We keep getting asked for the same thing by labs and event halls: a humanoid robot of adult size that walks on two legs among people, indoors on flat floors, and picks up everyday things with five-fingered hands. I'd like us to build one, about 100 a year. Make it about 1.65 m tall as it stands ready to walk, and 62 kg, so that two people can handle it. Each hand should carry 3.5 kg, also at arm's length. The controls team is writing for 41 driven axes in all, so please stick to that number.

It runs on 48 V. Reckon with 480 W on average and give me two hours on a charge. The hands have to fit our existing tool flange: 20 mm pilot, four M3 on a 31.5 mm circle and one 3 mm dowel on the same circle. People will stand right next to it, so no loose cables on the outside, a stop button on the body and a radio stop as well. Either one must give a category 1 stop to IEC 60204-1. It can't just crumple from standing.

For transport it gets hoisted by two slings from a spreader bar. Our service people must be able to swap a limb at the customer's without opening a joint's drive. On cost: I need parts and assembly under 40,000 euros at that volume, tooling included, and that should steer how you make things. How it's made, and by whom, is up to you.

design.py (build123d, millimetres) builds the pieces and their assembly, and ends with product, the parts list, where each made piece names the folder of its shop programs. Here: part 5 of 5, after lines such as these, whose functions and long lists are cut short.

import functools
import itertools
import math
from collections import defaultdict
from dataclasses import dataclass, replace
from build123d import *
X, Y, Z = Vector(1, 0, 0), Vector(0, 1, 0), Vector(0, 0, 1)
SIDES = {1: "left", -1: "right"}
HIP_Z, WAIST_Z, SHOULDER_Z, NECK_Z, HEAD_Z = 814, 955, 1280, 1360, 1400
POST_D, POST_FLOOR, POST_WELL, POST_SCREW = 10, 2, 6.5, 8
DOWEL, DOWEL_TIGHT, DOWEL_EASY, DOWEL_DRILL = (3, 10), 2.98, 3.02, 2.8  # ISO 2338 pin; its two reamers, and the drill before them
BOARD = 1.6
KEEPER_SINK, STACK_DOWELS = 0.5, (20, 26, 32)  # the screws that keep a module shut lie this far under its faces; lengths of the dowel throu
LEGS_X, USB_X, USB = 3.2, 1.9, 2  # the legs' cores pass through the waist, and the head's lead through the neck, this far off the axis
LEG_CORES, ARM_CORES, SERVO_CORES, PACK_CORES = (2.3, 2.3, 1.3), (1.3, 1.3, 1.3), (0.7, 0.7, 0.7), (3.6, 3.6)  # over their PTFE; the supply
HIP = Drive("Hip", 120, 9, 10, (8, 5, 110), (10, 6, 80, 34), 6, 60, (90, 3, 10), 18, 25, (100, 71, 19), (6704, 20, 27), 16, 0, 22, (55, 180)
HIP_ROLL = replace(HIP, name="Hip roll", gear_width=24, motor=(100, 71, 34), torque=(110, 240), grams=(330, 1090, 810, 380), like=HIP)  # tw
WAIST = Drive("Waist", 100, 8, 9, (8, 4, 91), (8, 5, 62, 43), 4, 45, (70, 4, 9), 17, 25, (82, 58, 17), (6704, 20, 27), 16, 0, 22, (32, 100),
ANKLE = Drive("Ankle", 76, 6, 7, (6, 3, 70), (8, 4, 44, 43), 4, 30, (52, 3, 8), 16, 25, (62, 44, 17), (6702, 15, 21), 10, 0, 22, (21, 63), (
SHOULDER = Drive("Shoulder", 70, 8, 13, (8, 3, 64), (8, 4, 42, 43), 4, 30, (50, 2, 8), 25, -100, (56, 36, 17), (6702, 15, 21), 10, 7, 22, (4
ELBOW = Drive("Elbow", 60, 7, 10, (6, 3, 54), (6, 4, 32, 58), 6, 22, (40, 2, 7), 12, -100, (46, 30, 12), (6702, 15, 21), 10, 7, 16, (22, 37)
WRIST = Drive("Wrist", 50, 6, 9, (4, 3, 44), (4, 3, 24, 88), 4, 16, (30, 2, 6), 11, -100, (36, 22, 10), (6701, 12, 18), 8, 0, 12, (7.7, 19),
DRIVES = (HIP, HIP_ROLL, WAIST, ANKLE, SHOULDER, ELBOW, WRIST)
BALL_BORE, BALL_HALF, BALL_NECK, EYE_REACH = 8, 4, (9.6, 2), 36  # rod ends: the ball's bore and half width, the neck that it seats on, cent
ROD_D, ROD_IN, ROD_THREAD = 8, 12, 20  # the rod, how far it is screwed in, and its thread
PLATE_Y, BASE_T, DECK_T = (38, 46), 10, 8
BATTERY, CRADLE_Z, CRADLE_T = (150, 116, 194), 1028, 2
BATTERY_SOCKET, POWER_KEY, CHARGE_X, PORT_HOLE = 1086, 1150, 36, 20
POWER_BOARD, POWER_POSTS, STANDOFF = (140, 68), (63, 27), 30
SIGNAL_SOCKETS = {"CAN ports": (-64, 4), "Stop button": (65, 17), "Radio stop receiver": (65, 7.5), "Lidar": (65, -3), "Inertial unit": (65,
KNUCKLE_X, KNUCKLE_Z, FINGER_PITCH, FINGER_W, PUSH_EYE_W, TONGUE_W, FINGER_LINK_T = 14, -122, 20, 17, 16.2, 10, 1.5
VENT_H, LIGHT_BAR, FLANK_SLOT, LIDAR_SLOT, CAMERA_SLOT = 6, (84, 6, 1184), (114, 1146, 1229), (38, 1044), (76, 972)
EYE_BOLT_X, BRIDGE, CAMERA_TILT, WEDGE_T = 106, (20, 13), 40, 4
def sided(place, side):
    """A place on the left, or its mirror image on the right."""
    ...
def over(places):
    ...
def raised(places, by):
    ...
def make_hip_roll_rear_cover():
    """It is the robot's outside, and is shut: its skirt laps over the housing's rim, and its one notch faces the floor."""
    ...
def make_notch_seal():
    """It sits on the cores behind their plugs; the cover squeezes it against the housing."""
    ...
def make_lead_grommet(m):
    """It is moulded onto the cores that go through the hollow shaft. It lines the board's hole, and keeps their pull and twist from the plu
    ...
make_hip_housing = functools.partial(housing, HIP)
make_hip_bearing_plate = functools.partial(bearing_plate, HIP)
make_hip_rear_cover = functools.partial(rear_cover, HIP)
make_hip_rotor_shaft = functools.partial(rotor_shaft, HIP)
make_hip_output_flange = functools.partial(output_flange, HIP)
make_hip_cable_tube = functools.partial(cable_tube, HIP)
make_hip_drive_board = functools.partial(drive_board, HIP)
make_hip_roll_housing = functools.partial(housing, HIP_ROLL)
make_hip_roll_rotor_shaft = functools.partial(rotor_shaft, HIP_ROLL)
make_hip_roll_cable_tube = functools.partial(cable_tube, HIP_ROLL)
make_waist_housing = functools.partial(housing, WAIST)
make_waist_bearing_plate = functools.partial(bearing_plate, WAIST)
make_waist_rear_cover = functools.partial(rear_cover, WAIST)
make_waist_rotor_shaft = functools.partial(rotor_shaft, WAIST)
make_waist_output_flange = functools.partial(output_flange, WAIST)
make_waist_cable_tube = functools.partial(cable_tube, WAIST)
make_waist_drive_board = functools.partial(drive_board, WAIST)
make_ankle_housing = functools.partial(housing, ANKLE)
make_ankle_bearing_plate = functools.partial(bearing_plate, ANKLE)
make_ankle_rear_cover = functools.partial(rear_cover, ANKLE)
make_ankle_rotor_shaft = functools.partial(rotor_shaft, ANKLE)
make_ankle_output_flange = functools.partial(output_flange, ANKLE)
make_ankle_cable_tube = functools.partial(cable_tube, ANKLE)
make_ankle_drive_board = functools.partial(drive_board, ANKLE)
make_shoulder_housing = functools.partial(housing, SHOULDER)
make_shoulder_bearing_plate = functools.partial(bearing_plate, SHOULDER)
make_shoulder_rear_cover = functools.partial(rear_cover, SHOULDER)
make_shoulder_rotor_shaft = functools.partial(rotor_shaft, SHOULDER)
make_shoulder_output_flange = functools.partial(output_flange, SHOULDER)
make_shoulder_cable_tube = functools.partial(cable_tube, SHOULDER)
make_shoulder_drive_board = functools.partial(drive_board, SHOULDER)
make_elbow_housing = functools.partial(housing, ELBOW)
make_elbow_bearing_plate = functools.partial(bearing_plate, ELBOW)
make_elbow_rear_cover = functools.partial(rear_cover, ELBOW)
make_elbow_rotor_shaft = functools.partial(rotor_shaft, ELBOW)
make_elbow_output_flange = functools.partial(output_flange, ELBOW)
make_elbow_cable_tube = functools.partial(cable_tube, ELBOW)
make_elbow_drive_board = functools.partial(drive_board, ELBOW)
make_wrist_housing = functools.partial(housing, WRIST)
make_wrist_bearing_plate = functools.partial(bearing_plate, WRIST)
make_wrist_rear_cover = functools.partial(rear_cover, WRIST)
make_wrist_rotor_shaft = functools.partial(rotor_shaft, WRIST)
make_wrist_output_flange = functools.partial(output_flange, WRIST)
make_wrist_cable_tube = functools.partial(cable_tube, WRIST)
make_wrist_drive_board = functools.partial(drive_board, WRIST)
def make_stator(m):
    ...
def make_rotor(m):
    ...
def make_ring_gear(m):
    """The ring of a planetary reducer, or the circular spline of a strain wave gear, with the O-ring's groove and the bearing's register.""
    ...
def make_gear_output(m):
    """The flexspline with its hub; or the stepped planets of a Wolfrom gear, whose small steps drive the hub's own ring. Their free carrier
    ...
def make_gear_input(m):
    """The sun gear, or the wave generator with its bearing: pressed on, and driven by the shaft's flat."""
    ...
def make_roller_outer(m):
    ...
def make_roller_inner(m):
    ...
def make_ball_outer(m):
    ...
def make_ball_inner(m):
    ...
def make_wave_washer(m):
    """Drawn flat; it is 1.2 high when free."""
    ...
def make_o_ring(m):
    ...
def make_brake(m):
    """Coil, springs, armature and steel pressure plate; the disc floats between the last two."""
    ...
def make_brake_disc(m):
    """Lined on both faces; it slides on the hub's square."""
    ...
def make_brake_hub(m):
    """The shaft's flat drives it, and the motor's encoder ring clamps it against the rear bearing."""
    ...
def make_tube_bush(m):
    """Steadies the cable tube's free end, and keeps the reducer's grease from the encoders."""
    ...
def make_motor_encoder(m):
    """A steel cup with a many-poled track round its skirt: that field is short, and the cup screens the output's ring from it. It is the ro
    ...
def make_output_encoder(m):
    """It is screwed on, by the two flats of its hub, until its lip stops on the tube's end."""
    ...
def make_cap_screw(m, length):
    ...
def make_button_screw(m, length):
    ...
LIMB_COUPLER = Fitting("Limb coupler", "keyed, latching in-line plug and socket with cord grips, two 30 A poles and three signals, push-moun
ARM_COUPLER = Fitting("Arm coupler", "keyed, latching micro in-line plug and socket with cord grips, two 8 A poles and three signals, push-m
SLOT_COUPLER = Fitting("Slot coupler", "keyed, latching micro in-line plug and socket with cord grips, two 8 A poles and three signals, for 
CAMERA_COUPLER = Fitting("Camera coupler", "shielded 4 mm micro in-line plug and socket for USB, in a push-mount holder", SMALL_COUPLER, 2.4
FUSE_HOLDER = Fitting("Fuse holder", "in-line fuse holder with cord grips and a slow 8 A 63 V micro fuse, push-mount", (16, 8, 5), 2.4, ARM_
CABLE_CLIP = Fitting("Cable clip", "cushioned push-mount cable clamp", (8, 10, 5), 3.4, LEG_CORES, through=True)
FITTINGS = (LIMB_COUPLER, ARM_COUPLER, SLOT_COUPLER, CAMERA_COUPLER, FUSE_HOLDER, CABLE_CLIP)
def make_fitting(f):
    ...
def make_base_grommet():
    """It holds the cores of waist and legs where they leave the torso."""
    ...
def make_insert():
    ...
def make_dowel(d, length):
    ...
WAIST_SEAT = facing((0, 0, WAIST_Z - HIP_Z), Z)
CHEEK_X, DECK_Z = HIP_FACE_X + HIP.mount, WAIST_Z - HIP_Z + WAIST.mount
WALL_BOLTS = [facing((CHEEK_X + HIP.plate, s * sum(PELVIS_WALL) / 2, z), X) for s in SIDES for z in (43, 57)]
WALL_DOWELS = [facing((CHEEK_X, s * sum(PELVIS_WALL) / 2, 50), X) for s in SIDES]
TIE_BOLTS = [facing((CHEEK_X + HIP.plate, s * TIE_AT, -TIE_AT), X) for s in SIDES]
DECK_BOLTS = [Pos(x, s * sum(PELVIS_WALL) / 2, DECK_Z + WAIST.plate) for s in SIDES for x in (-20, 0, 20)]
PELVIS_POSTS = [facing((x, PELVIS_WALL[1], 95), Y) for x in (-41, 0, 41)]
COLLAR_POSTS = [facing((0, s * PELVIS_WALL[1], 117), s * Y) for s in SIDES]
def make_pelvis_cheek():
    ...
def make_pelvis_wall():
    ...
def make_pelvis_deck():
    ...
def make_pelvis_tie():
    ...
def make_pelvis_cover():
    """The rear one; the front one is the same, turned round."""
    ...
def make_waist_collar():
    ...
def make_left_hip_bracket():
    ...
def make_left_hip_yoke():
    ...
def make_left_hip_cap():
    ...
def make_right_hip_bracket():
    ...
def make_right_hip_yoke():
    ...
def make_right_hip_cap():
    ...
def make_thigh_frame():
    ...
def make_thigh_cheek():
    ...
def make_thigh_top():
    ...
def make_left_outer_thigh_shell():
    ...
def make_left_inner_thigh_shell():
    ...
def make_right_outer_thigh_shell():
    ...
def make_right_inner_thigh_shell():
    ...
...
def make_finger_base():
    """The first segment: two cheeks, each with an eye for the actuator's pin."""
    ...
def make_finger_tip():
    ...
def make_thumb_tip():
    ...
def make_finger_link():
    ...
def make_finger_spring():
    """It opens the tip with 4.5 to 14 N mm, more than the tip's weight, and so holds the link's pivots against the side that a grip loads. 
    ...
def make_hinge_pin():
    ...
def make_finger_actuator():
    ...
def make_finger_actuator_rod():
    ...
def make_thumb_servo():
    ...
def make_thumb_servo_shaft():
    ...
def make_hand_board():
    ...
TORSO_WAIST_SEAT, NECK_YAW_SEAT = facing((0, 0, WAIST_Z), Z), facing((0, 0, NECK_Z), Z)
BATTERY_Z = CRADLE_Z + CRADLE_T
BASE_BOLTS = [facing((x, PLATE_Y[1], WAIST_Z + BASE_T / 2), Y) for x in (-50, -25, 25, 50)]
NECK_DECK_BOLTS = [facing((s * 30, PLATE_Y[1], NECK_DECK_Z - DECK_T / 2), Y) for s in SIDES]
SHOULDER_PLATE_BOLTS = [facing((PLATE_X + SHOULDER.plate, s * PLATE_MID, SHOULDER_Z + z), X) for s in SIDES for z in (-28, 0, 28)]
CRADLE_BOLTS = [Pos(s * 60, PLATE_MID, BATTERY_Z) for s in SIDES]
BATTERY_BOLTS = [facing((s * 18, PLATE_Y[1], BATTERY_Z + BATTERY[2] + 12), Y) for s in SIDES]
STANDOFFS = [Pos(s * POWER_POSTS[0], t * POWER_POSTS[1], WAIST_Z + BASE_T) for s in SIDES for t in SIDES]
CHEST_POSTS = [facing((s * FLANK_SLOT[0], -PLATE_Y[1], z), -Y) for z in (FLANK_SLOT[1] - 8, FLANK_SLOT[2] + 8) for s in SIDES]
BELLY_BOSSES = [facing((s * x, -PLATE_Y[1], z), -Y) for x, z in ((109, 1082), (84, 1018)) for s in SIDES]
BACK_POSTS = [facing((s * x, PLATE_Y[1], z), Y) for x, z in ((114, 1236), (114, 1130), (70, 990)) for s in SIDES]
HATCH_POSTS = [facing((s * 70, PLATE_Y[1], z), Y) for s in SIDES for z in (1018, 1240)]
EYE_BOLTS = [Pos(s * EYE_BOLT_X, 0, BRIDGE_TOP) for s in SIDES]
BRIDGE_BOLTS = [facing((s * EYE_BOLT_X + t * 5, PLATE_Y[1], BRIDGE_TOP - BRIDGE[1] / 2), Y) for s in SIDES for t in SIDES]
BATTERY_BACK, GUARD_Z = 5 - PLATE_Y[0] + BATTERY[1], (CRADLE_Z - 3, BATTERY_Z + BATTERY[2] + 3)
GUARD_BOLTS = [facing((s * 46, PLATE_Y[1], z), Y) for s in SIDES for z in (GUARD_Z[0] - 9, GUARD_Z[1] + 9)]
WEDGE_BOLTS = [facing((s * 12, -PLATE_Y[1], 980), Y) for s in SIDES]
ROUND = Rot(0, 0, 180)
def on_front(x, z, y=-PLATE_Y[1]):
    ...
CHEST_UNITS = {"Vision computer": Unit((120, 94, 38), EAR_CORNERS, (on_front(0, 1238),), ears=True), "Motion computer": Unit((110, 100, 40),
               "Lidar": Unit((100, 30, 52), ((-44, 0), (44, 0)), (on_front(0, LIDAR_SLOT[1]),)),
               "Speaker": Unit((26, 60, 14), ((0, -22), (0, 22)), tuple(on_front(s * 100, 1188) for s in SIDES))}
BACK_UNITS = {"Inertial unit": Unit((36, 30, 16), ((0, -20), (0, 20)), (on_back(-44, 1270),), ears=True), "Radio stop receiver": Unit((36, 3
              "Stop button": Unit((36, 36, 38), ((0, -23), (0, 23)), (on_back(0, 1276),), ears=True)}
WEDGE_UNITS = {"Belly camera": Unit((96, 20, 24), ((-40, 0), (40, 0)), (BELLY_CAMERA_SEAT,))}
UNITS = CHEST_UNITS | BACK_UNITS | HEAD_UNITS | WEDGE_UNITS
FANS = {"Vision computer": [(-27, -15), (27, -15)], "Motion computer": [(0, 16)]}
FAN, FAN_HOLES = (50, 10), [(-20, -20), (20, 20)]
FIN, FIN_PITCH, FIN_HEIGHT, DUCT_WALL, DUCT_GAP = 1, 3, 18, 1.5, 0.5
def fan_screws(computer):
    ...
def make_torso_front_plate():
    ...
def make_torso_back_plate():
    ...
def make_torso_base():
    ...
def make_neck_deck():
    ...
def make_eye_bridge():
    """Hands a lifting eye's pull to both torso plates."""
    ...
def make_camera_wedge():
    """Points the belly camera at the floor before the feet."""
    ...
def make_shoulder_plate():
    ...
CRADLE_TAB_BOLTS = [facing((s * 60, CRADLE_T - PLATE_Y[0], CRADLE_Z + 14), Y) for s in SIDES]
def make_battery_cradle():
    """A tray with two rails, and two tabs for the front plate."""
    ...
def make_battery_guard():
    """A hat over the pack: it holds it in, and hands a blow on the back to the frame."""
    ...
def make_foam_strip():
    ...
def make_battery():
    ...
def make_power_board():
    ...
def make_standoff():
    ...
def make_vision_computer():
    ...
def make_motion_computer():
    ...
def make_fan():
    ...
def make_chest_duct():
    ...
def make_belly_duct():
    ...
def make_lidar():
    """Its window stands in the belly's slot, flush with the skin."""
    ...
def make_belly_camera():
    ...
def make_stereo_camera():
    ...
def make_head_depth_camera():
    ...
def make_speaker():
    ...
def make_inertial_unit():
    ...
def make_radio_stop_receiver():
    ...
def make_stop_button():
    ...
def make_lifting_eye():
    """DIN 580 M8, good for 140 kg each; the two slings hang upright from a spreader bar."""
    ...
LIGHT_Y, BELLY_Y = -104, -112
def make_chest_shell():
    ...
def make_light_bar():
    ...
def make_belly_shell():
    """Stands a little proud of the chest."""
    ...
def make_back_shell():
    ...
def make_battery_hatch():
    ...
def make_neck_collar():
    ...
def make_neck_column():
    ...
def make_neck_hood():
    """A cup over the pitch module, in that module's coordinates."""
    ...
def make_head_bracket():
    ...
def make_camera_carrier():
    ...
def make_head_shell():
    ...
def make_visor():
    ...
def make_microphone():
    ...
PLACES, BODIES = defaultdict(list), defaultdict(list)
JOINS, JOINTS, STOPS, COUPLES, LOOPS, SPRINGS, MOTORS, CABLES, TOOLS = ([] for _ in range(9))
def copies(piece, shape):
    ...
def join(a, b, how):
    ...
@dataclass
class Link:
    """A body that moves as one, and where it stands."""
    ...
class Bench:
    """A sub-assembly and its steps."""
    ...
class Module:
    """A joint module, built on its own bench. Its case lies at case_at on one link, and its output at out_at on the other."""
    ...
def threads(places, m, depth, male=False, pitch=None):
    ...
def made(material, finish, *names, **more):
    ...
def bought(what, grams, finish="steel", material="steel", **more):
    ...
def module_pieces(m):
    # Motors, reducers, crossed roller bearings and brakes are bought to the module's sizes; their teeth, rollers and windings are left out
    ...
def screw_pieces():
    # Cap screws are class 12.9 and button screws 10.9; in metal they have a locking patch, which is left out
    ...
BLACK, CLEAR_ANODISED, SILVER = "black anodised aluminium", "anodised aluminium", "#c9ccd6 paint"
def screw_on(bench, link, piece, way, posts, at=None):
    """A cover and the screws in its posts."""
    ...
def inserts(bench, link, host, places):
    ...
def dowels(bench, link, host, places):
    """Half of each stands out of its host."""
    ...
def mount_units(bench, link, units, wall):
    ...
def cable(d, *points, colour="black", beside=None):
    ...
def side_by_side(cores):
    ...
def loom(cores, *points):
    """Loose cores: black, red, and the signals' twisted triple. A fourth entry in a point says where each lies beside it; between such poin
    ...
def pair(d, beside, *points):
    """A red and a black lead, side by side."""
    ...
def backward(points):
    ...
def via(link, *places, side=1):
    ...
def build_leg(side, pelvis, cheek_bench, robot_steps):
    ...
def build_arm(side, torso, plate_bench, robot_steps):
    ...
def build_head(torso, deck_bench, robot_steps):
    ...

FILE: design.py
def build_torso(torso, robot, deck, shoulder_plates):
    front, back, thick = Bench("chest frame"), Bench("back frame"), PLATE_Y[1] - PLATE_Y[0]
    robot.put(torso, "Standoff", STANDOFFS, Z, 40)
    robot.put(torso, "Power board", Pos(0, 0, WAIST_Z + BASE_T + STANDOFF))
    robot.bolt(torso, raised(STANDOFFS, STANDOFF + BOARD), 3, BOARD, bite=1.4, kind="Button screw")
    front.put(torso, "Torso front plate", ROUND)
    mount_units(front, torso, CHEST_UNITS, thick)
    wedge = Bench("belly camera")
    inserts(wedge, torso, wedge.put(torso, "Camera wedge"), WEDGE_BOLTS)
    mount_units(wedge, torso, WEDGE_UNITS, WEDGE_T)
    front.take(wedge, torso, -Y)
    front.bolt(torso, raised(WEDGE_BOLTS, thick), 3, thick)
    for (name, spots), tray in zip(FANS.items(), ("Chest duct", "Belly duct")):
        case = torso.shifted(UNITS[name].places[0])
        front.put(case, "Fan", [Pos(x, y, UNITS[name].size[2]) for x, y in spots])
        front.put(torso, tray, way=-Y)
        front.bolt(case, raised(fan_screws(name), FAN[1] + DUCT_WALL), 3, FAN[1] + DUCT_WALL, kind="Button screw")
    back.put(torso, "Torso back plate")
    mount_units(back, torso, BACK_UNITS, thick)
    for plate, turn in ((front, ROUND), (back, Pos())):
        robot.take(plate, torso.shifted(turn), Y)
        robot.bolt(torso.shifted(turn), BASE_BOLTS, 5, thick)
    belly = Bench("belly")
    inserts(belly, torso, belly.put(torso, "Belly shell"), over(BELLY_BOSSES))
    robot.take(belly, torso, -Y, 150)
    robot.bolt(torso, over(raised(BELLY_BOSSES, -thick)), 3, thick)
    robot.take(deck, torso)
    robot.put(torso, "Eye bridge", [Pos(), ROUND])
    for s, turn in ((-1, ROUND), (1, Pos())):
        robot.bolt(torso.shifted(turn), BRIDGE_BOLTS, 5, thick)
        robot.bolt(torso.shifted(turn), raised(NECK_DECK_BOLTS, -4), 4, thick - 4)
        robot.take(shoulder_plates[s], torso, s * X)
        robot.bolt(torso.shifted(turn), raised(SHOULDER_PLATE_BOLTS, -4), 4, SHOULDER.plate - 4)
    robot.put(torso, "Battery cradle", way=Y, travel=150)
    robot.bolt(torso, CRADLE_TAB_BOLTS + CRADLE_BOLTS, 4, CRADLE_T, kind="Button screw")
    robot.put(torso, "Battery", way=Y, travel=150)
    robot.bolt(torso, raised(BATTERY_BOLTS, 4), 4, 4)
    guard = Bench("battery guard")
    hat = guard.put(torso, "Battery guard")
    join(guard.put(torso, "Foam strip", [Pos(0, BATTERY_BACK, BATTERY_Z + z) for z in (20, 90, 176)], -Y), hat, "glue")
    robot.take(guard, torso, Y, 150)
    robot.bolt(torso, raised(GUARD_BOLTS, CRADLE_T), 4, CRADLE_T, bite=2)
    robot.put(torso, "Lifting eye", EYE_BOLTS)
    chest = Bench("chest")
    panel = chest.put(torso, "Chest shell")
    join(chest.put(torso, "Light bar", on_front(0, LIGHT_BAR[2], LIGHT_Y), -Y), panel, "glue")
    robot.take(chest, torso, -Y, 150)
    robot.bolt(torso, raised(CHEST_POSTS, POST_FLOOR), 3, POST_FLOOR, bite=2, kind="Button screw")
    screw_on(robot, torso, "Back shell", Y, BACK_POSTS)
    screw_on(robot, torso, "Battery hatch", Y, HATCH_POSTS)


def wire_torso(torso, waist, hips, shoulders, neck):
    under = WAIST_Z + BASE_T + STANDOFF
    top = under + BOARD

    def run(d, *points):
        cable(d, *via(torso, *points))

    def plugged(d, name, *points):
        """From an upright signal socket on the power board."""
        cable(d, (torso, (*SIGNAL_SOCKETS[name], top), Z), *via(torso, *points))

    def outlet(x, way, y=-18):
        """An upright plug on the power board, with its signal socket before it."""
        lanes = [-2.5 * X, 2.5 * X, Vector(2.5 - 0.1 * x, -9)]
        return [(torso, (x - 2.5, y, (top if way > 0 else under) + way * high), way * Z, lanes) for high in (4, 14)]

    loom(LEG_CORES, *outlet(33, -1), *via(torso, (28, -11, 973), (18, -1, 973), (4, 0, 970.5)), (waist.out, (WAIST.crossing[4], 0, BASE_T - 2), -Z, [y * Y for y in side_by_side(LEG_CORES)]), *backward(waist.bore()))
    for s in SIDES:
        lanes = [x * X for x in side_by_side(LEG_CORES)]
        down = [(waist.out, (LEGS_X, s * 1.2, BASE_T - 2), -Z, lanes), (waist.case, (LEGS_X, s * 1.2, WAIST.rim), -Z, lanes)]
        pelvis = waist.case.shifted(WAIST_SEAT.inverse() * Rot(0, 0, 90 - 90 * s))
        loom(LEG_CORES, *outlet(s * 11, -1), (torso, (s * 5.5, -9, 972)), *down, (pelvis, (s * 3.2, 11, 61), Y, [s * v for v in lanes]),
             *via(pelvis, (-7, 28, 61), (-5, 40, 60), (1, 45, 53)), *backward(hips[s].rim(1)))
        loom(LEG_CORES, *outlet(s * 55, 1), *via(torso, (66, -20, 1020), (86, -8, 1028), (92, -4, 1070), (88, 0, 1210), (72, 0, 1231), (52, 0, 1235), side=s), *backward(shoulders[s].rim(1)))
        pair(1.2, Y, (torso, (s * 60, -54, 1200)), (torso, (s * 87, -54, 1196)))
    loom(ARM_CORES, *outlet(-33, 1), *via(torso, (-46, -12, 1021), (-84, 8, 1025), (-90, 8, 1070), (-84, 10, 1215), (-60, 10, 1233), (-12, 2, 1256)), *neck.tail())
    inlet, pack = (torso, (45.4, 40, under - 4), Y, [3.6 * X, -3.6 * X]), (torso, (BATTERY[0] / 2 - 12, 69, BATTERY_SOCKET), -X, [-3.6 * Y, 3.6 * Y])
    loom(PACK_CORES, inlet, *via(torso, (49, 57, 992), (61, 69, 998), (84, 67, 1014), (94, 68, 1055), (86, 69, 1081)), pack)
    for x, places, end in ((-33, via(torso, (-26, 20, 1021), (8, -16, 1018), (14, -34, 1014), (24, -56, 1014), (56, -58, 1022), (58, -58, 1054)), (48, -58, 1070)),
                           (-47, via(torso, (-42, 18, 1021), (-18, -16, 1018), (-14, -34, 1014), (-24, -56, 1014), (-58, -58, 1022), (-68, -58, 1100), (-64, -58, 1170)), (-53, -58, 1191))):
        loom(ARM_CORES[:2], *outlet(x, 1, 29), *places, (torso, end, Z, [-X, X]))
    plugged(4, "CAN ports", (-47, 6, 1012), (-8, 2, 1020), (15, -16, 1021), (21, -35, 1018), (33, -52, 1019), (53, -54, 1029), (57, -52, 1053), (42, -52, 1070))
    plugged(2, "Lidar", (56, -4, 1019), (6, -24, 1024), (0, -50, 1020), (0, -60, LIDAR_SLOT[1] - 15))
    run(3, (34, -60, 1170), (34, -60, 1191))
    run(3, (0, -60, 1059), (0, -60, 1070))
    run(3, (36, -78, 994.5), (54, -74, 1018), (60, -70, 1052), (46, -70, 1070))
    pair(1.2, X, *((torso, p) for p in ((0, -62, 1170), (0, -68, 1179), (0, -84, 1183), (0, -98, LIGHT_BAR[2]), (0, LIGHT_Y, LIGHT_BAR[2]))))
    plugged(3, "Stop button", (72, 20, 1013), (86, 29, 1030), (83, 34, 1080), (79.5, 42, 1108), (80, 56, 1150), (80, 58, 1234), (68, 58, 1250), (24, 58, 1249), (12, 58, 1258))
    plugged(3, "Radio stop receiver", (72, 11, 1013), (86, 22, 1030), (83, 29, 1085), (79.5, 42, 1126), (82, 52, 1165), (85, 54, 1237), (77, 56, 1261), (62, 56, 1268))
    plugged(3, "Inertial unit", (62, -2, 1014), (44, 12, 1023), (-61, 23, 1023), (-87, 28, 1030), (-82, 34, 1080), (-80, 52, 1150), (-82, 56, 1237), (-76, 56, 1259), (-62, 56, 1268))
    for name, spots in FANS.items():
        case, depth = torso.shifted(UNITS[name].places[0]), UNITS[name].size[2]
        for x, y in spots:
            s = math.copysign(1, x)
            pair(1.2, Y, (case, (x + s * FAN[0] / 2, y, depth + 5), s * X), (case, (x + s * (FAN[0] / 2 + 5), y, depth), -Z))


def lay_out():
    """Places every copy, and gives the order of assembly."""
    pelvis, robot = Link("pelvis", Pos(0, 0, HIP_Z)), Bench("robot")
    torso = pelvis.hinge("waist", "torso", WAIST_SEAT.position, Z, (-155, 155)).shifted(Pos(0, 0, -WAIST_Z))
    turns = {1: Pos(), -1: ROUND}
    cheeks, plates = ({s: Bench(f"{SIDES[s]} {what}") for s in SIDES} for what in ("pelvis cheek", "shoulder plate"))
    for s in SIDES:
        cheeks[s].put(pelvis, "Pelvis cheek", turns[s])
        plates[s].put(torso, "Shoulder plate", turns[s])
        robot.take(cheeks[s], pelvis, s * X)
        if s > 0:
            for t, turn in turns.items():
                wall, link = Bench(f"pelvis {'rear' if t > 0 else 'front'} wall"), pelvis.shifted(turn)
                host = wall.put(link, "Pelvis wall")
                for end in SIDES:
                    dowels(wall, link, host, [sided(WALL_DOWELS[0], end)])
                robot.take(wall, pelvis, -X)
            robot.put(pelvis, "Pelvis tie", raised(TIE_BOLTS, -CHEEK_X - HIP.plate), -X)
        robot.bolt(pelvis.shifted(turns[s]), raised(WALL_BOLTS + TIE_BOLTS, -5), 5, HIP.plate - 5)
    deck, neck_deck = Bench("pelvis deck"), Bench("neck deck")
    deck.put(pelvis, "Pelvis deck")
    waist = Module(WAIST, "waist", pelvis, WAIST_SEAT, torso, TORSO_WAIST_SEAT)
    waist.by_front(deck)
    for turn in turns.values():
        screw_on(robot, pelvis.shifted(turn), "Pelvis cover", Y, PELVIS_POSTS)
    screw_on(robot, pelvis, "Waist collar", Z, COLLAR_POSTS)
    robot.take(deck, pelvis)
    robot.bolt(pelvis, raised(DECK_BOLTS, -4), 4, WAIST.plate - 4)
    base = robot.put(torso, "Torso base")
    waist.drive(robot, BASE_T)
    join(robot.put(torso, "Base grommet", TORSO_WAIST_SEAT), base, "press")
    hips = {s: build_leg(s, pelvis, cheeks[s], robot) for s in SIDES}
    neck_deck.put(torso, "Neck deck")
    build_torso(torso, robot, neck_deck, plates)
    shoulders = {s: build_arm(s, torso, plates[s], robot) for s in SIDES}
    wire_torso(torso, waist, hips, shoulders, build_head(torso, neck_deck, robot))
    return robot.steps


def unit(name, what, grams, finish="black plastic", more=()):
    return {name: bought(what, grams, finish, "aluminium 6061-T6", threads=threads(UNITS[name].screws() * (not UNITS[name].ears) + list(more), 3, 8))}


def piece_list():
    handed = lambda *names: [f"{side.title()} {name}" for name in names for side in SIDES.values()]
    halves = lambda *names: [f"{half} {name}" for name in names for half in ("Front", "Rear")]
    actuator, servo = "micro linear servo actuator with lead screw, rear eye, 16 mm stroke, 125 N, 12 V 5 W", "geared micro servo 20 x 24, 1.5 N m, 12 V 4 W"
    eye = "rod end M8 female, ISO 12240-4 series E"
    return {
        **{name: entry for m in DRIVES for name, entry in module_pieces(m).items()},
        **made("aluminium 7075-T6", BLACK, "Pelvis cheek", "Pelvis wall", "Pelvis deck", *handed("hip bracket", "hip yoke"), "Forearm bracket", "Front upright", "Heel upright", "Neck column", "Head bracket"),
        **made("aluminium 7075-T6", CLEAR_ANODISED, "Thigh frame", "Thigh cheek", "Thigh top", "Shin frame", "Foot plate", "Eye bridge", "Shoulder bracket", "Arm head", "Elbow bracket", "Wrist fork", "Wrist frame", "Hand bracket"),
        **made("aluminium 6061-T6", BLACK, "Torso front plate", "Torso back plate", "Torso base", "Neck deck", "Shoulder plate", "Camera carrier", "Knee cap"),
        **made("aluminium 7075-T6", "aluminium", "Knee stop pin"),
        **made("aluminium 6061-T6", "aluminium", "Pelvis tie", "Arm link"),
        **made("aluminium 5052-H32", "aluminium", "Battery cradle", "Battery guard"),
        **made("alloy steel 42CrMo4", "blackened steel", "Knee crank", "Knee link", "Ankle crank", "Ankle cross"),
        **made("alloy steel 42CrMo4", "steel", "Knee shaft", "Ankle pin", "Heel sleeve", "Heel axle", "Lever pin"),
        **made("stainless steel 304", "stainless steel", "Long ankle rod", "Short ankle rod", "Finger link", "Pin washer", "Ball washer"),
        **made("PC-ABS V0", SILVER, "Pelvis cover", "Chest shell", "Belly shell", "Back shell"),
        **made("PA12", SILVER, *handed("hip cap", "outer thigh shell", "inner thigh shell", "front shoulder cap", "rear shoulder cap"), "Shin shell", "Calf shell", "Battery hatch",
               "Head shell", *halves("arm shell", "elbow shell", "wrist shell")),
        **made("PA12", SILVER, *halves("forearm shell", "fork shell"), inside="black plastic"),
        **made("PA12", "black paint", "Visor", "Neck hood", "Neck collar", "Waist collar", "Toe cap"),
        **made("PA12", "white plastic", *handed("palm", "hand back"), "Thumb base", "Finger base", "Finger tip", "Thumb tip", "Camera wedge"),
        **made("PA12", "black plastic", "Chest duct", "Belly duct"),
        **made("PA12", "#d8c4b8 paint", "Shoe"),
        **made("rubber", "black rubber", "Sole"),
        **made("FR4", "green plastic", "Power board", "Hand board"),
        "Knee bush": bought("wrapped bronze flanged bush 20 x 23 x 11.5, ISO 3547", 14, "bronze", "phosphor bronze"),
        "Flanged bush": bought("wrapped bronze flanged bush 12 x 14 x 11", 5, "bronze", "phosphor bronze"),
        "Rod end": bought(eye, 26, threads=threads([Pos(0, 0, EYE_REACH)], ROD_D, ROD_IN + 4)),
        "Rod ball": bought(eye, 5),
        "Lock nut": {"bought": "ISO4035 M8"},
        "Insert": {"bought": "INSERT M3x6"},
        "Dowel pin": {"bought": f"ISO2338 {DOWEL[0]}x{DOWEL[1]}"},
        **{f.name: bought(f.what, math.prod(f.size) / 500, "black plastic", "PA6") for f in FITTINGS},
        "Base grommet": bought("slit cable grommet for a 45 mm hole", 12, "black rubber", "rubber"),
        "Knee buffer": bought("polyurethane buffer sleeve 20 x 30 for a 14 mm pin, 90 Shore A", 5.8, "black rubber", "TPU"),
        "Notch seal": bought("self-adhesive slit foam cable seal 22 x 2.5, 8 free, squeezed to 5.9", 0.1, "black rubber", "foam"),
        "Grip pad": bought("self-adhesive rubber grip pad 9 x 14 x 2", 0.3, "white rubber", "rubber"),
        "Foam strip": bought("self-adhesive foam strip 100 x 24, 4.5 free, squeezed to 3", 1.5, "black rubber", "foam"),
        "Finger spring": bought("torsion spring, EN 10270-1 DH wire 0.5, coil 6, 5 turns, wound up 40 degrees as fitted", 0.17, material="spring steel"),
        "Finger actuator": bought(actuator, 20, "aluminium", "aluminium 6061-T6"),
        "Finger actuator rod": bought(actuator, 3),
        "Thumb servo": bought(servo, 26, "aluminium", "aluminium 6061-T6"),
        "Thumb servo shaft": bought(servo, 3),
        "Battery": bought("lithium-ion battery pack 13S4P, 48 V 20 Ah, with on-off key, charging socket, protection board, fuse and thermistor", 6000, "dark grey plastic", "PC-ABS V0"),
        "Standoff": bought("hexagon standoff M3 x 30, male and female", 6, "brass", "brass C360", threads=threads([Pos()], 3, 6, male=True) + threads([Pos(0, 0, STANDOFF)], 3, 8)),
        "Fan": bought("fan 50 x 50 x 10, 12 V 1.5 W, 6 l/s free and 40 Pa shut", 18, "black plastic", "PBT-GF30"),
        "Light bar": bought("LED light bar 84 x 6, 12 V 1 W", 5, "#f2a6cc plastic", "PC"),
        "Lifting eye": bought("eye bolt M8, DIN 580", 50, threads=threads([Pos()], 8, 13, male=True)),
        **unit("Vision computer", "vision computer with graphics unit and heat sink, 48 V 120 W", 900, more=fan_screws("Vision computer")),
        **unit("Motion computer", "motion computer with six CAN ports and heat sink, 48 V 45 W", 650, more=fan_screws("Motion computer")),
        **unit("Lidar", "solid-state line lidar sensor, 12 V 6 W", 200),
        **unit("Belly camera", "depth camera, USB, 5 V 3 W", 75),
        **unit("Head depth camera", "short-range depth camera, USB, 5 V 2 W", 70),
        **unit("Stereo camera", "full-HD stereo camera with USB hub, 5 V 3 W", 110),
        **unit("Speaker", "boxed loudspeaker 8 ohm 3 W", 30),
        **unit("Inertial unit", "inertial sensor with CAN, 12 V 0.5 W", 30),
        **unit("Radio stop receiver", "radio stop receiver, two channels, 12 V 1 W", 35),
        **unit("Stop button", "emergency stop switch, 30 mm mushroom, two NC contacts, 60 V 2 A", 55, "red plastic"),
        "Microphone": bought("microphone capsule 14 x 5", 2, "black plastic", "ABS"),
        # Knurls and grooves stand 0.15 proud and bite into the nylon; the pins are drawn plain
        "Hinge pin": bought("hinge pin 2.5 x 76 with a knurled end", 2.9),
        **{f"Dowel {d}x{length}": bought(f"grooved pin {d} x {length}", 0.0062 * d * d * length) for d, length in ((2, TONGUE_W), (2, 16), (2.5, 16))},
        **screw_pieces(),
    }


def show():
    def limbs(angles, *sides):
        return {f"{SIDES[side]} {joint}": angle for side in sides or SIDES for joint, angle in angles.items()}

    swing = {"hip pitch": 42, "hip roll": 4, "hip yaw": 6, "knee": 58, "ankle pitch": 10, "ankle roll": 4}
    stance = {"hip pitch": -8, "hip roll": 3, "hip yaw": -5, "knee": -3, "ankle pitch": 5, "ankle roll": -3}
    reach = {"shoulder pitch": 45, "shoulder roll": 10, "arm yaw": -15, "elbow": 40, "forearm twist": 20, "wrist pitch": -12, "wrist swing": 10}
    grasp = {"index": 45, "middle": 45, "ring": 45, "little": 45, "thumb swing": 40, "thumb": 20}
    look = {"waist": 20, "neck yaw": 15, "neck pitch": 15}
    return [{"move": limbs(swing, 1) | limbs(stance, -1), "seconds": 2}, {"move": limbs(reach) | look, "seconds": 2.5}, {"move": limbs(grasp), "seconds": 1.5}]


if __name__ == "__main__":
    order = lay_out()
    assembly = Compound(children=[
        *copies("Pelvis cheek", make_pelvis_cheek()),  # Pelvis cheek
        *copies("Shoulder plate", make_shoulder_plate()),  # Shoulder plate
        *copies("Pelvis wall", make_pelvis_wall()),  # Pelvis wall
        *copies("Pelvis tie", make_pelvis_tie()),  # Pelvis tie
        *copies("Pelvis deck", make_pelvis_deck()),  # Pelvis deck
        *copies("Waist housing", make_waist_housing()),  # Waist housing
        *copies("Bearing 6704 outer", make_ball_outer(HIP)),  # Bearing 6704 outer
        *copies("Bearing 6704 inner", make_ball_inner(HIP)),  # Bearing 6704 inner
        *copies("Waist rotor shaft", make_waist_rotor_shaft()),  # Waist rotor shaft
        *copies("Waist stator", make_stator(WAIST)),  # Waist stator
        *copies("Waist rotor", make_rotor(WAIST)),  # Waist rotor
        *copies("Wave washer 27", make_wave_washer(HIP)),  # Wave washer 27
        *copies("Waist bearing plate", make_waist_bearing_plate()),  # Waist bearing plate
        *copies("Waist O-ring", make_o_ring(WAIST)),  # Waist O-ring
        *copies("Waist ring gear", make_ring_gear(WAIST)),  # Waist ring gear
        *copies("Waist planet carrier", make_gear_output(WAIST)),  # Waist planet carrier
        *copies("Waist sun gear", make_gear_input(WAIST)),  # Waist sun gear
        *copies("Waist roller bearing inner", make_roller_inner(WAIST)),  # Waist roller bearing inner
        *copies("Waist roller bearing outer", make_roller_outer(WAIST)),  # Waist roller bearing outer
        *copies("Waist output flange", make_waist_output_flange()),  # Waist output flange
        *copies("Waist cable tube", make_waist_cable_tube()),  # Waist cable tube
        *copies("Motor encoder ring 20", make_motor_encoder(HIP)),  # Motor encoder ring 20
        *copies("Output encoder ring 16", make_output_encoder(HIP)),  # Output encoder ring 16
        *copies("Waist drive board", make_waist_drive_board()),  # Waist drive board
        *copies("Waist rear cover", make_waist_rear_cover()),  # Waist rear cover
        *copies("Pelvis cover", make_pelvis_cover()),  # Pelvis cover
        *copies("Waist collar", make_waist_collar()),  # Waist collar
        *copies("Torso base", make_torso_base()),  # Torso base
        *copies("Hip housing", make_hip_housing()),  # Hip housing
        *copies("Hip rotor shaft", make_hip_rotor_shaft()),  # Hip rotor shaft
        *copies("Hip stator", make_stator(HIP)),  # Hip stator
        *copies("Hip rotor", make_rotor(HIP)),  # Hip rotor
        *copies("Hip bearing plate", make_hip_bearing_plate()),  # Hip bearing plate
        *copies("Hip O-ring", make_o_ring(HIP)),  # Hip O-ring
        *copies("Hip ring gear", make_ring_gear(HIP)),  # Hip ring gear
        *copies("Hip planet carrier", make_gear_output(HIP)),  # Hip planet carrier

        *copies("Hip sun gear", make_gear_input(HIP)),  # Hip sun gear
        *copies("Hip roller bearing inner", make_roller_inner(HIP)),  # Hip roller bearing inner
        *copies("Hip roller bearing outer", make_roller_outer(HIP)),  # Hip roller bearing outer
        *copies("Hip output flange", make_hip_output_flange()),  # Hip output flange
        *copies("Hip cable tube", make_hip_cable_tube()),  # Hip cable tube
        *copies("Hip drive board", make_hip_drive_board()),  # Hip drive board
        *copies("Hip rear cover", make_hip_rear_cover()),  # Hip rear cover
        *copies("Hip roll rear cover", make_hip_roll_rear_cover()),  # Hip roll rear cover
        *copies("Notch seal", make_notch_seal()),  # Notch seal
        *copies("Hip lead grommet", make_lead_grommet(HIP)),  # Hip lead grommet
        *copies("Waist lead grommet", make_lead_grommet(WAIST)),  # Waist lead grommet
        *copies("Shoulder lead grommet", make_lead_grommet(SHOULDER)),  # Shoulder lead grommet
        *copies("Elbow lead grommet", make_lead_grommet(ELBOW)),  # Elbow lead grommet
        *copies("Wrist lead grommet", make_lead_grommet(WRIST)),  # Wrist lead grommet
        *copies("Hip roll housing", make_hip_roll_housing()),  # Hip roll housing
        *copies("Hip roll rotor shaft", make_hip_roll_rotor_shaft()),  # Hip roll rotor shaft
        *copies("Hip roll stator", make_stator(HIP_ROLL)),  # Hip roll stator
        *copies("Hip roll rotor", make_rotor(HIP_ROLL)),  # Hip roll rotor
        *copies("Hip roll ring gear", make_ring_gear(HIP_ROLL)),  # Hip roll ring gear
        *copies("Hip roll planet carrier", make_gear_output(HIP_ROLL)),  # Hip roll planet carrier
        *copies("Hip roll sun gear", make_gear_input(HIP_ROLL)),  # Hip roll sun gear
        *copies("Hip roll cable tube", make_hip_roll_cable_tube()),  # Hip roll cable tube
        *copies("Tube bush 16", make_tube_bush(HIP)),  # Tube bush 16
        *copies("Tube bush 10", make_tube_bush(ANKLE)),  # Tube bush 10
        *copies("Tube bush 8", make_tube_bush(WRIST)),  # Tube bush 8
        *copies("Thigh frame", make_thigh_frame()),  # Thigh frame
        *copies("Knee bush", make_knee_bush()),  # Knee bush
        *copies("Knee crank", make_knee_crank()),  # Knee crank
        *copies("Dowel pin", make_dowel(*DOWEL)),  # Dowel pin
        *copies("Dowel pin 20", make_dowel(DOWEL[0], STACK_DOWELS[0])),  # Dowel pin 20
        *copies("Dowel pin 26", make_dowel(DOWEL[0], STACK_DOWELS[1])),  # Dowel pin 26
        *copies("Dowel pin 32", make_dowel(DOWEL[0], STACK_DOWELS[2])),  # Dowel pin 32
        *copies("Shin frame", make_shin_frame()),  # Shin frame
        *copies("Knee shaft", make_knee_shaft()),  # Knee shaft
        *copies("Lever pin", make_lever_pin()),  # Lever pin
        *copies("Ankle cross", make_ankle_cross()),  # Ankle cross
        *copies("Flanged bush", make_flanged_bush()),  # Flanged bush
        *copies("Front upright", make_front_upright()),  # Front upright
        *copies("Heel upright", make_heel_upright()),  # Heel upright
        *copies("Heel sleeve", make_heel_sleeve()),  # Heel sleeve
        *copies("Heel axle", make_heel_axle()),  # Heel axle
        *copies("Foot plate", make_foot_plate()),  # Foot plate
        *copies("Shoe", make_shoe()),  # Shoe
        *copies("Insert", make_insert()),  # Insert
        *copies("Sole", make_sole()),  # Sole
        *copies("Toe cap", make_toe_cap()),  # Toe cap
        *copies("Ankle pin", make_ankle_pin()),  # Ankle pin
        *copies("Ankle housing", make_ankle_housing()),  # Ankle housing
        *copies("Bearing 6702 outer", make_ball_outer(ANKLE)),  # Bearing 6702 outer
        *copies("Bearing 6702 inner", make_ball_inner(ANKLE)),  # Bearing 6702 inner
        *copies("Ankle rotor shaft", make_ankle_rotor_shaft()),  # Ankle rotor shaft
        *copies("Ankle stator", make_stator(ANKLE)),  # Ankle stator
        *copies("Ankle rotor", make_rotor(ANKLE)),  # Ankle rotor
        *copies("Wave washer 21", make_wave_washer(ANKLE)),  # Wave washer 21
        *copies("Ankle bearing plate", make_ankle_bearing_plate()),  # Ankle bearing plate
        *copies("Ankle O-ring", make_o_ring(ANKLE)),  # Ankle O-ring
        *copies("Ankle ring gear", make_ring_gear(ANKLE)),  # Ankle ring gear
        *copies("Ankle planet carrier", make_gear_output(ANKLE)),  # Ankle planet carrier
        *copies("Ankle sun gear", make_gear_input(ANKLE)),  # Ankle sun gear
        *copies("Ankle roller bearing inner", make_roller_inner(ANKLE)),  # Ankle roller bearing inner
        *copies("Ankle roller bearing outer", make_roller_outer(ANKLE)),  # Ankle roller bearing outer
        *copies("Ankle output flange", make_ankle_output_flange()),  # Ankle output flange
        *copies("Ankle cable tube", make_ankle_cable_tube()),  # Ankle cable tube
        *copies("Motor encoder ring 15", make_motor_encoder(ANKLE)),  # Motor encoder ring 15
        *copies("Output encoder ring 10", make_output_encoder(ANKLE)),  # Output encoder ring 10
        *copies("Ankle drive board", make_ankle_drive_board()),  # Ankle drive board
        *copies("Ankle rear cover", make_ankle_rear_cover()),  # Ankle rear cover
        *copies("Ankle crank", make_ankle_crank()),  # Ankle crank
        *copies("Long ankle rod", make_long_ankle_rod()),  # Long ankle rod
        *copies("Lock nut", make_lock_nut()),  # Lock nut
        *copies("Rod end", make_rod_end()),  # Rod end
        *copies("Rod ball", make_rod_ball()),  # Rod ball
        *copies("Short ankle rod", make_short_ankle_rod()),  # Short ankle rod
        *copies("Knee link", make_knee_link()),  # Knee link
        *copies("Pin washer", make_pin_washer()),  # Pin washer
        *copies("Ball washer", make_ball_washer()),  # Ball washer
        *copies("Knee stop pin", make_knee_stop_pin()),  # Knee stop pin
        *copies("Knee buffer", make_knee_buffer()),  # Knee buffer
        *copies("Thigh cheek", make_thigh_cheek()),  # Thigh cheek
        *copies("Knee cap", make_knee_cap()),  # Knee cap
        *copies("Thigh top", make_thigh_top()),  # Thigh top
        *copies("Left hip yoke", make_left_hip_yoke()),  # Left hip yoke
        *copies("Shin shell", make_shin_shell()),  # Shin shell
        *copies("Calf shell", make_calf_shell()),  # Calf shell
        *copies("Left outer thigh shell", make_left_outer_thigh_shell()),  # Left outer thigh shell
        *copies("Left inner thigh shell", make_left_inner_thigh_shell()),  # Left inner thigh shell
        *copies("Left hip bracket", make_left_hip_bracket()),  # Left hip bracket
        *copies("Left hip cap", make_left_hip_cap()),  # Left hip cap
        *copies("Right hip yoke", make_right_hip_yoke()),  # Right hip yoke
        *copies("Right outer thigh shell", make_right_outer_thigh_shell()),  # Right outer thigh shell
        *copies("Right inner thigh shell", make_right_inner_thigh_shell()),  # Right inner thigh shell
        *copies("Right hip bracket", make_right_hip_bracket()),  # Right hip bracket
        *copies("Right hip cap", make_right_hip_cap()),  # Right hip cap
        *copies("Neck deck", make_neck_deck()),  # Neck deck
        *copies("Standoff", make_standoff()),  # Standoff
        *copies("Power board", make_power_board()),  # Power board
        *copies("Torso front plate", make_torso_front_plate()),  # Torso front plate
        *copies("Vision computer", make_vision_computer()),  # Vision computer
        *copies("Motion computer", make_motion_computer()),  # Motion computer
        *copies("Lidar", make_lidar()),  # Lidar
        *copies("Belly camera", make_belly_camera()),  # Belly camera
        *copies("Speaker", make_speaker()),  # Speaker
        *copies("Fan", make_fan()),  # Fan
        *copies("Chest duct", make_chest_duct()),  # Chest duct
        *copies("Belly duct", make_belly_duct()),  # Belly duct
        *copies("Torso back plate", make_torso_back_plate()),  # Torso back plate
        *copies("Inertial unit", make_inertial_unit()),  # Inertial unit
        *copies("Radio stop receiver", make_radio_stop_receiver()),  # Radio stop receiver
        *copies("Stop button", make_stop_button()),  # Stop button
        *copies("Belly shell", make_belly_shell()),  # Belly shell
        *copies("Battery cradle", make_battery_cradle()),  # Battery cradle
        *copies("Battery", make_battery()),  # Battery
        *copies("Battery guard", make_battery_guard()),  # Battery guard
        *copies("Foam strip", make_foam_strip()),  # Foam strip
        *copies("Eye bridge", make_eye_bridge()),  # Eye bridge
        *copies("Camera wedge", make_camera_wedge()),  # Camera wedge
        *copies("Chest shell", make_chest_shell()),  # Chest shell
        *copies("Light bar", make_light_bar()),  # Light bar
        *copies("Back shell", make_back_shell()),  # Back shell
        *copies("Battery hatch", make_battery_hatch()),  # Battery hatch
        *copies("Lifting eye", make_lifting_eye()),  # Lifting eye
        *copies("Shoulder housing", make_shoulder_housing()),  # Shoulder housing
        *copies("Shoulder rotor shaft", make_shoulder_rotor_shaft()),  # Shoulder rotor shaft
        *copies("Shoulder stator", make_stator(SHOULDER)),  # Shoulder stator
        *copies("Shoulder rotor", make_rotor(SHOULDER)),  # Shoulder rotor
        *copies("Shoulder bearing plate", make_shoulder_bearing_plate()),  # Shoulder bearing plate
        *copies("Shoulder brake", make_brake(SHOULDER)),  # Shoulder brake
        *copies("Shoulder brake disc", make_brake_disc(SHOULDER)),  # Shoulder brake disc
        *copies("Shoulder brake hub", make_brake_hub(SHOULDER)),  # Shoulder brake hub
        *copies("Shoulder O-ring", make_o_ring(SHOULDER)),  # Shoulder O-ring
        *copies("Shoulder circular spline", make_ring_gear(SHOULDER)),  # Shoulder circular spline
        *copies("Shoulder flexspline", make_gear_output(SHOULDER)),  # Shoulder flexspline
        *copies("Shoulder wave generator", make_gear_input(SHOULDER)),  # Shoulder wave generator
        *copies("Shoulder roller bearing inner", make_roller_inner(SHOULDER)),  # Shoulder roller bearing inner
        *copies("Shoulder roller bearing outer", make_roller_outer(SHOULDER)),  # Shoulder roller bearing outer
        *copies("Shoulder output flange", make_shoulder_output_flange()),  # Shoulder output flange
        *copies("Shoulder cable tube", make_shoulder_cable_tube()),  # Shoulder cable tube
        *copies("Shoulder drive board", make_shoulder_drive_board()),  # Shoulder drive board
        *copies("Shoulder rear cover", make_shoulder_rear_cover()),  # Shoulder rear cover
        *copies("Elbow housing", make_elbow_housing()),  # Elbow housing
        *copies("Elbow rotor shaft", make_elbow_rotor_shaft()),  # Elbow rotor shaft
        *copies("Elbow stator", make_stator(ELBOW)),  # Elbow stator
        *copies("Elbow rotor", make_rotor(ELBOW)),  # Elbow rotor
        *copies("Elbow bearing plate", make_elbow_bearing_plate()),  # Elbow bearing plate
        *copies("Elbow brake", make_brake(ELBOW)),  # Elbow brake
        *copies("Elbow brake disc", make_brake_disc(ELBOW)),  # Elbow brake disc
        *copies("Elbow brake hub", make_brake_hub(ELBOW)),  # Elbow brake hub
        *copies("Elbow O-ring", make_o_ring(ELBOW)),  # Elbow O-ring
        *copies("Elbow circular spline", make_ring_gear(ELBOW)),  # Elbow circular spline
        *copies("Elbow flexspline", make_gear_output(ELBOW)),  # Elbow flexspline
        *copies("Elbow wave generator", make_gear_input(ELBOW)),  # Elbow wave generator
        *copies("Elbow roller bearing inner", make_roller_inner(ELBOW)),  # Elbow roller bearing inner
        *copies("Elbow roller bearing outer", make_roller_outer(ELBOW)),  # Elbow roller bearing outer
        *copies("Elbow output flange", make_elbow_output_flange()),  # Elbow output flange
        *copies("Elbow cable tube", make_elbow_cable_tube()),  # Elbow cable tube
        *copies("Elbow drive board", make_elbow_drive_board()),  # Elbow drive board
        *copies("Elbow rear cover", make_elbow_rear_cover()),  # Elbow rear cover
        *copies("Wrist housing", make_wrist_housing()),  # Wrist housing
        *copies("Bearing 6701 outer", make_ball_outer(WRIST)),  # Bearing 6701 outer
        *copies("Bearing 6701 inner", make_ball_inner(WRIST)),  # Bearing 6701 inner
        *copies("Wrist rotor shaft", make_wrist_rotor_shaft()),  # Wrist rotor shaft
        *copies("Wrist stator", make_stator(WRIST)),  # Wrist stator
        *copies("Wrist rotor", make_rotor(WRIST)),  # Wrist rotor
        *copies("Wave washer 18", make_wave_washer(WRIST)),  # Wave washer 18
        *copies("Wrist bearing plate", make_wrist_bearing_plate()),  # Wrist bearing plate
        *copies("Wrist O-ring", make_o_ring(WRIST)),  # Wrist O-ring
        *copies("Wrist circular spline", make_ring_gear(WRIST)),  # Wrist circular spline
        *copies("Wrist flexspline", make_gear_output(WRIST)),  # Wrist flexspline
        *copies("Wrist wave generator", make_gear_input(WRIST)),  # Wrist wave generator
        *copies("Wrist roller bearing inner", make_roller_inner(WRIST)),  # Wrist roller bearing inner
        *copies("Wrist roller bearing outer", make_roller_outer(WRIST)),  # Wrist roller bearing outer
        *copies("Wrist output flange", make_wrist_output_flange()),  # Wrist output flange
        *copies("Wrist cable tube", make_wrist_cable_tube()),  # Wrist cable tube
        *copies("Motor encoder ring 12", make_motor_encoder(WRIST)),  # Motor encoder ring 12
        *copies("Output encoder ring 8", make_output_encoder(WRIST)),  # Output encoder ring 8
        *copies("Wrist drive board", make_wrist_drive_board()),  # Wrist drive board
        *copies("Wrist rear cover", make_wrist_rear_cover()),  # Wrist rear cover
        *copies("Arm link", make_arm_link()),  # Arm link
        *copies("Arm head", make_arm_head()),  # Arm head
        *copies("Elbow bracket", make_elbow_bracket()),  # Elbow bracket
        *copies("Forearm bracket", make_forearm_bracket()),  # Forearm bracket
        *copies("Wrist fork", make_wrist_fork()),  # Wrist fork
        *copies("Wrist frame", make_wrist_frame()),  # Wrist frame
        *copies("Front wrist shell", make_front_wrist_shell()),  # Front wrist shell
        *copies("Rear wrist shell", make_rear_wrist_shell()),  # Rear wrist shell
        *copies("Left palm", make_left_palm()),  # Left palm
        *copies("Hand board", make_hand_board()),  # Hand board
        *copies("Finger link", make_finger_link()),  # Finger link
        *copies("Finger spring", make_finger_spring()),  # Finger spring
        *copies("Dowel 2x10", make_dowel(2, 10)),  # Dowel 2x10
        *copies("Finger actuator", make_finger_actuator()),  # Finger actuator
        *copies("Finger actuator rod", make_finger_actuator_rod()),  # Finger actuator rod
        *copies("Finger base", make_finger_base()),  # Finger base
        *copies("Finger tip", make_finger_tip()),  # Finger tip
        *copies("Dowel 2x16", make_dowel(2, 16)),  # Dowel 2x16
        *copies("Dowel 2.5x16", make_dowel(2.5, 16)),  # Dowel 2.5x16
        *copies("Grip pad", make_grip_pad()),  # Grip pad
        *copies("Hinge pin", make_hinge_pin()),  # Hinge pin
        *copies("Thumb base", make_thumb_base()),  # Thumb base
        *copies("Thumb tip", make_thumb_tip()),  # Thumb tip
        *copies("Thumb servo", make_thumb_servo()),  # Thumb servo
        *copies("Thumb servo shaft", make_thumb_servo_shaft()),  # Thumb servo shaft
        *copies("Left hand back", make_left_hand_back()),  # Left hand back
        *copies("Hand bracket", make_hand_bracket()),  # Hand bracket
        *copies("Front arm shell", make_front_arm_shell()),  # Front arm shell
        *copies("Front elbow shell", make_front_elbow_shell()),  # Front elbow shell
        *copies("Front forearm shell", make_front_forearm_shell()),  # Front forearm shell
        *copies("Front fork shell", make_front_fork_shell()),  # Front fork shell
        *copies("Rear arm shell", make_rear_arm_shell()),  # Rear arm shell
        *copies("Rear elbow shell", make_rear_elbow_shell()),  # Rear elbow shell
        *copies("Rear forearm shell", make_rear_forearm_shell()),  # Rear forearm shell
        *copies("Rear fork shell", make_rear_fork_shell()),  # Rear fork shell
        *copies("Shoulder bracket", make_shoulder_bracket()),  # Shoulder bracket
        *copies("Left front shoulder cap", make_left_front_shoulder_cap()),  # Left front shoulder cap
        *copies("Left rear shoulder cap", make_left_rear_shoulder_cap()),  # Left rear shoulder cap
        *copies("Right palm", make_right_palm()),  # Right palm
        *copies("Right hand back", make_right_hand_back()),  # Right hand back
        *copies("Right front shoulder cap", make_right_front_shoulder_cap()),  # Right front shoulder cap
        *copies("Right rear shoulder cap", make_right_rear_shoulder_cap()),  # Right rear shoulder cap
        *copies("Neck collar", make_neck_collar()),  # Neck collar
        *copies("Neck column", make_neck_column()),  # Neck column
        *copies("Neck hood", make_neck_hood()),  # Neck hood
        *copies("Head bracket", make_head_bracket()),  # Head bracket
        *copies("Camera carrier", make_camera_carrier()),  # Camera carrier
        *copies("Stereo camera", make_stereo_camera()),  # Stereo camera
        *copies("Head depth camera", make_head_depth_camera()),  # Head depth camera
        *copies("Microphone", make_microphone()),  # Microphone
        *copies("Head shell", make_head_shell()),  # Head shell
        *copies("Visor", make_visor()),  # Visor
        *copies("Limb coupler", make_fitting(LIMB_COUPLER)),  # Limb coupler
        *copies("Arm coupler", make_fitting(ARM_COUPLER)),  # Arm coupler
        *copies("Slot coupler", make_fitting(SLOT_COUPLER)),  # Slot coupler
        *copies("Camera coupler", make_fitting(CAMERA_COUPLER)),  # Camera coupler
        *copies("Fuse holder", make_fitting(FUSE_HOLDER)),  # Fuse holder
        *copies("Cable clip", make_fitting(CABLE_CLIP)),  # Cable clip
        *copies("Base grommet", make_base_grommet()),  # Base grommet
        *copies("Cap screw M2x6", make_cap_screw(2, 6)),  # Cap screw M2x6
        *copies("Cap screw M2x10", make_cap_screw(2, 10)),  # Cap screw M2x10
        *copies("Cap screw M2x12", make_cap_screw(2, 12)),  # Cap screw M2x12
        *copies("Cap screw M2x14", make_cap_screw(2, 14)),  # Cap screw M2x14
        *copies("Cap screw M2x18", make_cap_screw(2, 18)),  # Cap screw M2x18
        *copies("Cap screw M2x20", make_cap_screw(2, 20)),  # Cap screw M2x20
        *copies("Cap screw M2x25", make_cap_screw(2, 25)),  # Cap screw M2x25
        *copies("Cap screw M2x35", make_cap_screw(2, 35)),  # Cap screw M2x35
        *copies("Cap screw M3x8", make_cap_screw(3, 8)),  # Cap screw M3x8
        *copies("Cap screw M3x10", make_cap_screw(3, 10)),  # Cap screw M3x10
        *copies("Cap screw M3x12", make_cap_screw(3, 12)),  # Cap screw M3x12
        *copies("Cap screw M3x14", make_cap_screw(3, 14)),  # Cap screw M3x14
        *copies("Cap screw M3x16", make_cap_screw(3, 16)),  # Cap screw M3x16
        *copies("Cap screw M3x18", make_cap_screw(3, 18)),  # Cap screw M3x18
        *copies("Cap screw M3x20", make_cap_screw(3, 20)),  # Cap screw M3x20
        *copies("Cap screw M3x22", make_cap_screw(3, 22)),  # Cap screw M3x22
        *copies("Cap screw M3x25", make_cap_screw(3, 25)),  # Cap screw M3x25
        *copies("Cap screw M3x30", make_cap_screw(3, 30)),  # Cap screw M3x30
        *copies("Cap screw M3x35", make_cap_screw(3, 35)),  # Cap screw M3x35
        *copies("Cap screw M3x45", make_cap_screw(3, 45)),  # Cap screw M3x45
        *copies("Cap screw M4x10", make_cap_screw(4, 10)),  # Cap screw M4x10
        *copies("Cap screw M4x18", make_cap_screw(4, 18)),  # Cap screw M4x18
        *copies("Cap screw M4x20", make_cap_screw(4, 20)),  # Cap screw M4x20
        *copies("Cap screw M4x25", make_cap_screw(4, 25)),  # Cap screw M4x25
        *copies("Cap screw M4x30", make_cap_screw(4, 30)),  # Cap screw M4x30
        *copies("Cap screw M4x40", make_cap_screw(4, 40)),  # Cap screw M4x40
        *copies("Cap screw M5x12", make_cap_screw(5, 12)),  # Cap screw M5x12
        *copies("Cap screw M5x16", make_cap_screw(5, 16)),  # Cap screw M5x16
        *copies("Cap screw M5x30", make_cap_screw(5, 30)),  # Cap screw M5x30
        *copies("Cap screw M5x35", make_cap_screw(5, 35)),  # Cap screw M5x35
        *copies("Cap screw M5x40", make_cap_screw(5, 40)),  # Cap screw M5x40
        *copies("Cap screw M5x50", make_cap_screw(5, 50)),  # Cap screw M5x50
        *copies("Cap screw M6x25", make_cap_screw(6, 25)),  # Cap screw M6x25
        *copies("Cap screw M6x30", make_cap_screw(6, 30)),  # Cap screw M6x30
        *copies("Cap screw M6x45", make_cap_screw(6, 45)),  # Cap screw M6x45
        *copies("Button screw M3x6", make_button_screw(3, 6)),  # Button screw M3x6
        *copies("Button screw M3x8", make_button_screw(3, 8)),  # Button screw M3x8
        *copies("Button screw M3x12", make_button_screw(3, 12)),  # Button screw M3x12
        *copies("Button screw M3x14", make_button_screw(3, 14)),  # Button screw M3x14
        *copies("Button screw M3x16", make_button_screw(3, 16)),  # Button screw M3x16
        *copies("Button screw M4x6", make_button_screw(4, 6)),  # Button screw M4x6
        *copies("Button screw M4x8", make_button_screw(4, 8)),  # Button screw M4x8
        *copies("Button screw M6x12", make_button_screw(6, 12)),  # Button screw M6x12
    ])

    product = {
        "name": "Humanoid robot",
        "yearly": 100,
        "pieces": piece_list(),
        "bodies": BODIES,
        "joins": JOINS,
        "joints": JOINTS,
        "stops": STOPS,
        "loops": LOOPS,
        "springs": SPRINGS,
        "couples": COUPLES,
        "drives": MOTORS,
        "tools": TOOLS,
        "balances": True,
        # Rails, 44.4 A at most, all from the 48 V 20 Ah pack, through two 5.3 mm2 cores, an XT60 and the power board's 60 A fuse:
        #   drives, 48 V 40 A, through switches that the run line holds on. Each limb has a blade fuse in a holder, and the motion computer keeps its steady draw to 75 % of that or less.
        #     A leg: 25 A fuse, 2 mm2 and XT30 throughout, 15 A, and 30 A for half a second. The waist: 15 A fuse, the same cores, 8 A. The neck: 5 A fuse, 0.6 mm2, 3.6 A.
        #     An arm: 20 A fuse, 2 mm2 and XT30 through both shoulder drives, 15 A. Beyond them: an 8 A fuse in the upper arm, 0.6 mm2 and 6.5 A Pico-Lock 2.0, 6 A
        #   computers, 48 V, 2.5 A and 1 A, fused at 5 A, by 0.6 mm2; a stop leaves them on
        #   sensors, 12 V 3.5 A from the power board's converter: lidar, inertial unit (with the waist's CAN) and radio stop receiver, each by its own cable and socket
        #   each hand, 12 V 3.5 A from its hand board; each board makes its own 3.3 V; USB 5 V, and 12 V for fans and light bar, come from the computers
        # Each joint's motor, thermistor and brake are wired inside the module to its drive board, which also reads both encoder rings.
        #   Peak phase currents: hip roll 35 A, hip pitch and knee 26 A, waist and hip yaw 15 A, ankle 12 A, shoulder 10 A, elbow 5.5 A, wrist and neck 2.4 A; brakes 63 mA.
        #   Supply, CAN and the run line go from drive to drive as loose cores, which wind round each other in the hollow shafts as a joint turns, between a grommet on the board and a coupler or clip on the next link.
        #   A module or hand leaves its bench with a pigtail on each socket under its cover. The pigtail is threaded with bare crimps, which then snap into half a coupler or a plug.
        #   Pigtails meet in the couplers on the links, after the link is bolted on and before its shell; no drive is opened to connect or change a limb.
        #   CAN reaches the power board from the motion computer by a 4 mm cable, and ends in 120 ohm on the hand boards.
        #   At legs, waist and neck it ends in a 120 ohm plug in the last free socket; the boards' plugs and braided sleeves are left out
        # Finger actuators and thumb servo: supply, ground and a data line each, to their own sockets on the hand board.
        # The stereo camera's 2 mm USB lead to the vision computer is in three lengths, with a coupler on the neck and one in the head. Their 4 mm plugs pass the neck drives' 6 mm tubes
        #   before the cores do, and the lead lies in a slit of the grommet. The camera's hub takes the head's depth camera and microphones. Belly camera, lidar, speakers and fans: to the computers.
        # Stop button and radio stop have a 3 mm cable and a socket each; the power board puts their closed contacts in series. It is a category 1 stop of IEC 60204-1: the motion computer
        #   takes the robot down by knees and hands until it lies on its front, away from the button, where it rests without torque. After five seconds the power board's timer drops the run line
        #   and the drives' rail, whatever the computer does. The shoulder and elbow brakes then close; a knee that folds without power ends on its buffer.
        #   With a stop pressed, run line and rail stay off as the pack comes on.
        "cables": CABLES,
        "order": order,
        "show": show(),
        "spec": {"size": [None, None, 1650], "grams": 62000, "volts": 48, "watts": 480, "run_hours": 2},
    }
